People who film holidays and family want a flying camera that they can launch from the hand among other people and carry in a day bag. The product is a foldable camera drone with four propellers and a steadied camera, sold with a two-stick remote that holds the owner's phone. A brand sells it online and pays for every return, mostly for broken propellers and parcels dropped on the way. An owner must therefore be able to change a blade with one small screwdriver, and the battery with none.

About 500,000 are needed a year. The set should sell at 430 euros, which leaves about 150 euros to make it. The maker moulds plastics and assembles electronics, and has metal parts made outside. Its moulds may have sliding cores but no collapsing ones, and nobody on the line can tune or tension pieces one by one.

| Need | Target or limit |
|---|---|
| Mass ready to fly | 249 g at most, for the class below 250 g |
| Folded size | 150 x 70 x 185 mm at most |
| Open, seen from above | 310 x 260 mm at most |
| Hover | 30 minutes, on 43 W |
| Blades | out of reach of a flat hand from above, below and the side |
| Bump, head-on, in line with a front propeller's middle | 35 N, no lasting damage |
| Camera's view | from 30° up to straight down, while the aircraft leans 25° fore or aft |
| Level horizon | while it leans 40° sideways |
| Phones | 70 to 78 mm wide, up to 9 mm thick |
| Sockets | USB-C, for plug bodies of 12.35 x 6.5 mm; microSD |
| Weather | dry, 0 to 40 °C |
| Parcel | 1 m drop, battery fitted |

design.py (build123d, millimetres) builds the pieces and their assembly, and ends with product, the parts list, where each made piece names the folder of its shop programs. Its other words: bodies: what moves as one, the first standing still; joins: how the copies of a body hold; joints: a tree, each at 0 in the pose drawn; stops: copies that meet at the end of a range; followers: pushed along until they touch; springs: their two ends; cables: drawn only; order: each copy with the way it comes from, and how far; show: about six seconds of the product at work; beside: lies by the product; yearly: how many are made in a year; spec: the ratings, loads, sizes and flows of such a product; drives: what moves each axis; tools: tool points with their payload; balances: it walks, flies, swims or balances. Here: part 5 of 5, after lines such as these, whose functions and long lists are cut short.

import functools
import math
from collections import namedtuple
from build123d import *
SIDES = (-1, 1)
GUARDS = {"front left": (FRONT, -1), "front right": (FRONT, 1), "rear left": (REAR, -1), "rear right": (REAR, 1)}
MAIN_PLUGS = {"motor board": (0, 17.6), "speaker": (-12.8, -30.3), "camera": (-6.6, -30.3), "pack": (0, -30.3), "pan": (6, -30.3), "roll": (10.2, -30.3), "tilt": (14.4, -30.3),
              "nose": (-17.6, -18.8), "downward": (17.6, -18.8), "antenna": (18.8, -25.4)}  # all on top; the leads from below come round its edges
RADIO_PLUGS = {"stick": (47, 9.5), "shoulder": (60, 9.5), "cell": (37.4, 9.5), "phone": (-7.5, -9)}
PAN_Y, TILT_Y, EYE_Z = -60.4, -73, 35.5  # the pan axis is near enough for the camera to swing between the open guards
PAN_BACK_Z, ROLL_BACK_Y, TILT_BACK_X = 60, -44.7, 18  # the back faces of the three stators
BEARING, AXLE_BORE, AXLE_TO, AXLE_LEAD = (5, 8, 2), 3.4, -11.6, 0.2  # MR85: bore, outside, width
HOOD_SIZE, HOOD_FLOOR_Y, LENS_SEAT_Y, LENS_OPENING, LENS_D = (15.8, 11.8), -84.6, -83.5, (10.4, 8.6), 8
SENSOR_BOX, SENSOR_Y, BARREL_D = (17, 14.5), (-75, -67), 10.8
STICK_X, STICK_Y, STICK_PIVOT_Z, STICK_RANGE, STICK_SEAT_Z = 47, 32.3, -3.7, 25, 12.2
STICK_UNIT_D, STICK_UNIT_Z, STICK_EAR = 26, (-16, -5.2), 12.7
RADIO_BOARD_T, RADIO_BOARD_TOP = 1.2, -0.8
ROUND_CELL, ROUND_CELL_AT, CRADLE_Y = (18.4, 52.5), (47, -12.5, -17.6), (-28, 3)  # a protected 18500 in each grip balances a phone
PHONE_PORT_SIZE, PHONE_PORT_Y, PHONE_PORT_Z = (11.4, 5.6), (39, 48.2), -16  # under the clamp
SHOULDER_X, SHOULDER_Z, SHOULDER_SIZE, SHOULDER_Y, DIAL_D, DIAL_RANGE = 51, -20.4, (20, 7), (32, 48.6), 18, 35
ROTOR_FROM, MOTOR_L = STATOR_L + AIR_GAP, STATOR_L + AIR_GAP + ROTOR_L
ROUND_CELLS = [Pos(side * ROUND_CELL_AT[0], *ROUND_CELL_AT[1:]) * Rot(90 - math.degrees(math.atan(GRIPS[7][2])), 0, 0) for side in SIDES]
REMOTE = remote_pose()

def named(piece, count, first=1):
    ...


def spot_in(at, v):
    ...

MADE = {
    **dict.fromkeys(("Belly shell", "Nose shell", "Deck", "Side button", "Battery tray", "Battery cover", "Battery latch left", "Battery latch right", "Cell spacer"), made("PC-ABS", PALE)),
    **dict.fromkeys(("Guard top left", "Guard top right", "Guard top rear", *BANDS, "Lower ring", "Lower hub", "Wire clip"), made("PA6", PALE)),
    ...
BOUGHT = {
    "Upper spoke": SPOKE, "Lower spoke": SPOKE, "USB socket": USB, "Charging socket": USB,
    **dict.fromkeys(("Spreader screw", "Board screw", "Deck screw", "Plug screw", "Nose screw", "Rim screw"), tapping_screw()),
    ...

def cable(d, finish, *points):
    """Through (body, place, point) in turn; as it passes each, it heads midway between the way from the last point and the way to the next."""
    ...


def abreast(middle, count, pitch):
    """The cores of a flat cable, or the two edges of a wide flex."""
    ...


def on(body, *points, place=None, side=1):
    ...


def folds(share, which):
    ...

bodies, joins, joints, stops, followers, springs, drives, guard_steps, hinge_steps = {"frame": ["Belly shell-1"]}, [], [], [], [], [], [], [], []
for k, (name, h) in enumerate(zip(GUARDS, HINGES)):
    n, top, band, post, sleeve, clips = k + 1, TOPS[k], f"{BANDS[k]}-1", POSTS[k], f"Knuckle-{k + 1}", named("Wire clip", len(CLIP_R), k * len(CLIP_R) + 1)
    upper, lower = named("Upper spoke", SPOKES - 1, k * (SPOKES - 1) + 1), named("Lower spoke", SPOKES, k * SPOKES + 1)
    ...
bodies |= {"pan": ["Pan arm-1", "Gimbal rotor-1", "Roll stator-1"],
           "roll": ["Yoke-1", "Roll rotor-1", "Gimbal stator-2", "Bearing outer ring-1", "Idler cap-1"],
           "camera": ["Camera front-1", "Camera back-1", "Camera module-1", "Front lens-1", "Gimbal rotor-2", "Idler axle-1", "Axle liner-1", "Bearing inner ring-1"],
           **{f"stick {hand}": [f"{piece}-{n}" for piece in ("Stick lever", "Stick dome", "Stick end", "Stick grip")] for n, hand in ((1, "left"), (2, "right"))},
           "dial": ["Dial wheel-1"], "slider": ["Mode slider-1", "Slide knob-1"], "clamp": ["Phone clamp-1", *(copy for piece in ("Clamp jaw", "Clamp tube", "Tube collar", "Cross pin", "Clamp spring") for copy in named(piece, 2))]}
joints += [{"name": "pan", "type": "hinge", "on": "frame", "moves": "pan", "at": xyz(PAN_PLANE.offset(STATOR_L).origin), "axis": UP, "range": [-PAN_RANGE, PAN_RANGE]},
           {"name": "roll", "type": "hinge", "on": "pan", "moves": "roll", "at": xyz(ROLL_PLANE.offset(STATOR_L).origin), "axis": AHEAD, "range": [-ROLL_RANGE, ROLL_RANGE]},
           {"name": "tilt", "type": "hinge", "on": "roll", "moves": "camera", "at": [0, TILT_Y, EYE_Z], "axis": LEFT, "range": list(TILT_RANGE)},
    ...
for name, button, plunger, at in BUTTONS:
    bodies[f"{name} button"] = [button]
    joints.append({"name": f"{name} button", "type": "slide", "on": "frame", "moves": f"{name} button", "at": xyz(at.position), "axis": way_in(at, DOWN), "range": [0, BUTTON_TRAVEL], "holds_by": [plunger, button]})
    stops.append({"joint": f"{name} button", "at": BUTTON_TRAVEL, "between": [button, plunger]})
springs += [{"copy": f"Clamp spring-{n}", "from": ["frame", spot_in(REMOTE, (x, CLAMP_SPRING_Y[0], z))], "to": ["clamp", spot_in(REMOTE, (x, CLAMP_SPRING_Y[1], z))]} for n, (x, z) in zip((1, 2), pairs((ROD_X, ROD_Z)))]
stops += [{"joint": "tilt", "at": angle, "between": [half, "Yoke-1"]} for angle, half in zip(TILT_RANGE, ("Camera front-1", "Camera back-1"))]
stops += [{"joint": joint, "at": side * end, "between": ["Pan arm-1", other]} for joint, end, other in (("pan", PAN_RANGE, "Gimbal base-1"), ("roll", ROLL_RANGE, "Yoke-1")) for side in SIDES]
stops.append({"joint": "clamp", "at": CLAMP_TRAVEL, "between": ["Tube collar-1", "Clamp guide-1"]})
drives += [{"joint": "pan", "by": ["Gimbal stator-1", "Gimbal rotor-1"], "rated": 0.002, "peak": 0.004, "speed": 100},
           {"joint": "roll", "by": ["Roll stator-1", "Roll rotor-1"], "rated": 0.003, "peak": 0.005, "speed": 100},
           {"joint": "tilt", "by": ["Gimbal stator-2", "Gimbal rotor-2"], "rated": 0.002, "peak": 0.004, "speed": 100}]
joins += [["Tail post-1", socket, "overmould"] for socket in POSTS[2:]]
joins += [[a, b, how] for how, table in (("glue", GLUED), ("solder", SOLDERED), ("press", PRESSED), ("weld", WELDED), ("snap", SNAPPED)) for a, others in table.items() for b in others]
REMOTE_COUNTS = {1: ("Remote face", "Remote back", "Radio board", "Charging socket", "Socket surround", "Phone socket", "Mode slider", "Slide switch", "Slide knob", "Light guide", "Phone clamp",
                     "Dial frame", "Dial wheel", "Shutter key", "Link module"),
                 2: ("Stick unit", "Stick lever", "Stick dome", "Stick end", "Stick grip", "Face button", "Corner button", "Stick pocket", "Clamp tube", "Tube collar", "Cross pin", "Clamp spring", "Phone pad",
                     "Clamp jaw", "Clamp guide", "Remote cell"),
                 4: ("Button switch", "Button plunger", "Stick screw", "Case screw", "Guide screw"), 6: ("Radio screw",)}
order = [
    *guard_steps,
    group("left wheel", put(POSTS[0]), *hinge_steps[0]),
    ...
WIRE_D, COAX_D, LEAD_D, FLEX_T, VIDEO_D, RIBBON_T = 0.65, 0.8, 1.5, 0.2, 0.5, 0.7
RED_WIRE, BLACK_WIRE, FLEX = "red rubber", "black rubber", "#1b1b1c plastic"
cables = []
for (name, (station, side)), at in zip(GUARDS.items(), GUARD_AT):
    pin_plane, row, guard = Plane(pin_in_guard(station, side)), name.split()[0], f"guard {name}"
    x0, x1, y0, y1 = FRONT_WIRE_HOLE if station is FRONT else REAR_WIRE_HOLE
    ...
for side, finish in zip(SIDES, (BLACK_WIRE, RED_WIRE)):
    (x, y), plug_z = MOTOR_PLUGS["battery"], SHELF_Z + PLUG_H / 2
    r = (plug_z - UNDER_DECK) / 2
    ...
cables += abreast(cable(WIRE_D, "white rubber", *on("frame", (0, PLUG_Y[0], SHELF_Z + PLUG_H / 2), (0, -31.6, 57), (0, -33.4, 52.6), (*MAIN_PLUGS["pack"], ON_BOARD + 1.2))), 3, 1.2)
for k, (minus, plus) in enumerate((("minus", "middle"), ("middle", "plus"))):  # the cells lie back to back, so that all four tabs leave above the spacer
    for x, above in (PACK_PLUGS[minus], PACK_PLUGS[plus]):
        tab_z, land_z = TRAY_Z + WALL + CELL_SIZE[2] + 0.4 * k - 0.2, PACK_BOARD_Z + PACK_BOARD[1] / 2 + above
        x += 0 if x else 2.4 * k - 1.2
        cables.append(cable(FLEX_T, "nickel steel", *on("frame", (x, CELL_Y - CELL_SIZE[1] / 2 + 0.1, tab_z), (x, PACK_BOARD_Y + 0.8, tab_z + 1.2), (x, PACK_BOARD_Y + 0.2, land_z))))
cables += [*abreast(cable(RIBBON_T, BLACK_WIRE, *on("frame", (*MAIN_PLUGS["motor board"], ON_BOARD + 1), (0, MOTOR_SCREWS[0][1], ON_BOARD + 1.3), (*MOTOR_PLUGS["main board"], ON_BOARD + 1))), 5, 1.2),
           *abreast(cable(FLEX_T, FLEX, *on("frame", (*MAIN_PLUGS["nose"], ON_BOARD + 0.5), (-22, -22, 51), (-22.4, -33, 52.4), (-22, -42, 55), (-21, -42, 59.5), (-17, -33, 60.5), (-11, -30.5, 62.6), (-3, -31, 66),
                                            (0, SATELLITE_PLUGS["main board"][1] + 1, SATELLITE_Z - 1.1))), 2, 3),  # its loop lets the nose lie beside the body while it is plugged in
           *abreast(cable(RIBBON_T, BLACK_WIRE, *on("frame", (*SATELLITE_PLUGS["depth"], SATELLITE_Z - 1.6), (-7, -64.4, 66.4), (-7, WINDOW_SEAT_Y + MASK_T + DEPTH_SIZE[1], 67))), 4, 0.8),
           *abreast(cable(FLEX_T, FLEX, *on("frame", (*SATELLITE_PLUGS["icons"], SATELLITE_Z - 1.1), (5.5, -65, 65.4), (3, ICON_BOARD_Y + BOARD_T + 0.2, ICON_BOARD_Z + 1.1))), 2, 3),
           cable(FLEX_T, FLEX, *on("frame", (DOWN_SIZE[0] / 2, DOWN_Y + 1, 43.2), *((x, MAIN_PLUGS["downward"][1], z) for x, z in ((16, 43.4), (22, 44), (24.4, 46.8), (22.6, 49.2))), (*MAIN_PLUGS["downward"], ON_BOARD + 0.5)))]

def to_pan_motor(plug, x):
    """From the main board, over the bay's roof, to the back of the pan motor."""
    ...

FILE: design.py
def to_roll_motor(plug, x):
    """On through the pan motor's shaft, and round the pan arm to the back of the roll motor."""
    side = math.copysign(1, MAIN_PLUGS[plug][0])
    return [*to_pan_motor(plug, x), *on("frame", (x, PAN_Y, PAN_BACK_Z)),
            *on("pan", (x, PAN_Y, PAN_BACK_Z - MOTOR_L), (x + side, PAN_Y + 2.6, 49.6), (x + 4 * side, -49, 49.2), (x + 5.2 * side, -42.4, 45.5), (x + 3.6 * side, -40.8, 39))]


def to_yoke(plug, x):
    return [*to_roll_motor(plug, x), *on("pan", (x, ROLL_BACK_Y + 0.5, EYE_Z)), *on("roll", (x, ROLL_BACK_Y - MOTOR_L, EYE_Z))]


cables += [cable(FLEX_T, FLEX, *to_pan_motor("pan", 1.2), *on("frame", (1.2, PAN_Y + 3.2, PAN_BACK_Z))),
           cable(FLEX_T, FLEX, *to_roll_motor("roll", 0.6), *on("pan", (3, ROLL_BACK_Y, EYE_Z + 1.5))),
           cable(FLEX_T, FLEX, *to_yoke("tilt", 0.2), *on("roll", (3, -55, EYE_Z), (9, -56.2, 33), (13, -57.5, 31.7), (16.8, -60.5, 32.4), (18.3, -65, 34.4), (TILT_BACK_X + 0.1, TILT_Y + 4.5, EYE_Z))),
           cable(VIDEO_D, BLACK_WIRE, *to_yoke("camera", -0.4), *on("roll", (-3, -55.2, EYE_Z), (-9, -56.2, 32.8), (-13.5, -57, 31.5), (-17.6, -59.5, 32.2), (-18.9, -63.5, 35.1), (-18.3, -67.2, EYE_Z), (-18, TILT_Y + 1.9, EYE_Z)),
                 *on("camera", (-16.6, TILT_Y, EYE_Z), (AXLE_TO, TILT_Y, EYE_Z), (-SENSOR_BOX[0] / 2, TILT_Y, EYE_Z)))]

UNDER_RADIO, SENSOR_PLUG_Z = (RADIO_BOARD_TOP - RADIO_BOARD_T - height for height in (1.6, 4.4))  # the mouths of its two series of sockets
CELL_END = spot_in(ROUND_CELLS[1], (-5, 4, -ROUND_CELL[1] / 2))
for side in SIDES:
    cables += abreast(cable(0.9, RED_WIRE, *on("frame", CELL_END, (40, 17.6, -16), (38, 16.4, -9), (*RADIO_PLUGS["cell"], UNDER_RADIO), place=REMOTE, side=side)), 3, 1.2)
cables += abreast(cable(RIBBON_T, BLACK_WIRE, *on("frame", (0, PHONE_PORT_Y[0], PHONE_PORT_Z), (-2, 24, -15), (-6, 2, -9), (*RADIO_PLUGS["phone"], UNDER_RADIO), place=REMOTE)), 4, 1.2)
for side, start_y in zip(SIDES, (SHOULDER_Y[0], SHOULDER_Y[1] - 9)):
    cables += [cable(RIBBON_T, BLACK_WIRE, *on("frame", (STICK_X, STICK_Y - STICK_UNIT_D / 2, -10), (STICK_X, 13, -10), (*RADIO_PLUGS["stick"], SENSOR_PLUG_Z), place=REMOTE, side=side)),
               cable(RIBBON_T, BLACK_WIRE, *on("frame", (57, start_y, SHOULDER_Z), (59, 24, -19), (60, 13, -12), (*RADIO_PLUGS["shoulder"], SENSOR_PLUG_Z), place=REMOTE, side=side))]


def rotors(turns):
    return {f"rotor {name}": 360 * turns for name in GUARDS}


product = {
    "name": "Folding camera quadcopter drone",
    "yearly": 500000,
    "pieces": {**{name: {"folder": name.lower().replace(" ", "_"), **entry} for name, entry in MADE.items()}, **BOUGHT},
    "bodies": bodies, "joins": joins, "joints": joints, "stops": stops, "followers": followers, "springs": springs, "drives": drives,
    "tools": [{"on": "Front lens-1", "at": [0, LENS_SEAT_Y - 0.6, EYE_Z], "payload_kg": 0}],
    "balances": True,
    "beside": [copy for count, pieces in REMOTE_COUNTS.items() for piece in pieces for copy in named(piece, count)],
    "cables": cables,
    "order": order,
    "show": [{"move": {**rotors(2), "tilt": -90, "stick left.tilt": 20}, "seconds": 1.3, "steady": True},
             {"move": {**rotors(4), "tilt": 30, "pan": 22, "roll": 20, "stick left.tilt": 0, "stick right.lean": 20}, "seconds": 1.3, "steady": True},
             {"move": {**rotors(6), "tilt": -15, "pan": -22, "roll": -20, "stick right.lean": -20}, "seconds": 1.3, "steady": True},
             {"move": {**rotors(7), "tilt": 0, "pan": 0, "roll": 0, "stick right.lean": 0}, "seconds": 0.8},
             *({"move": folds(share, which), "seconds": 0.8} for share, which in ((1, "rear"), (1, "front"), (0, "front"), (0, "rear")))],
    "spec": {"grams": 249, "volts": 7.16, "watts": 43, "run_hours": 0.5, "rpm": 11000},
}
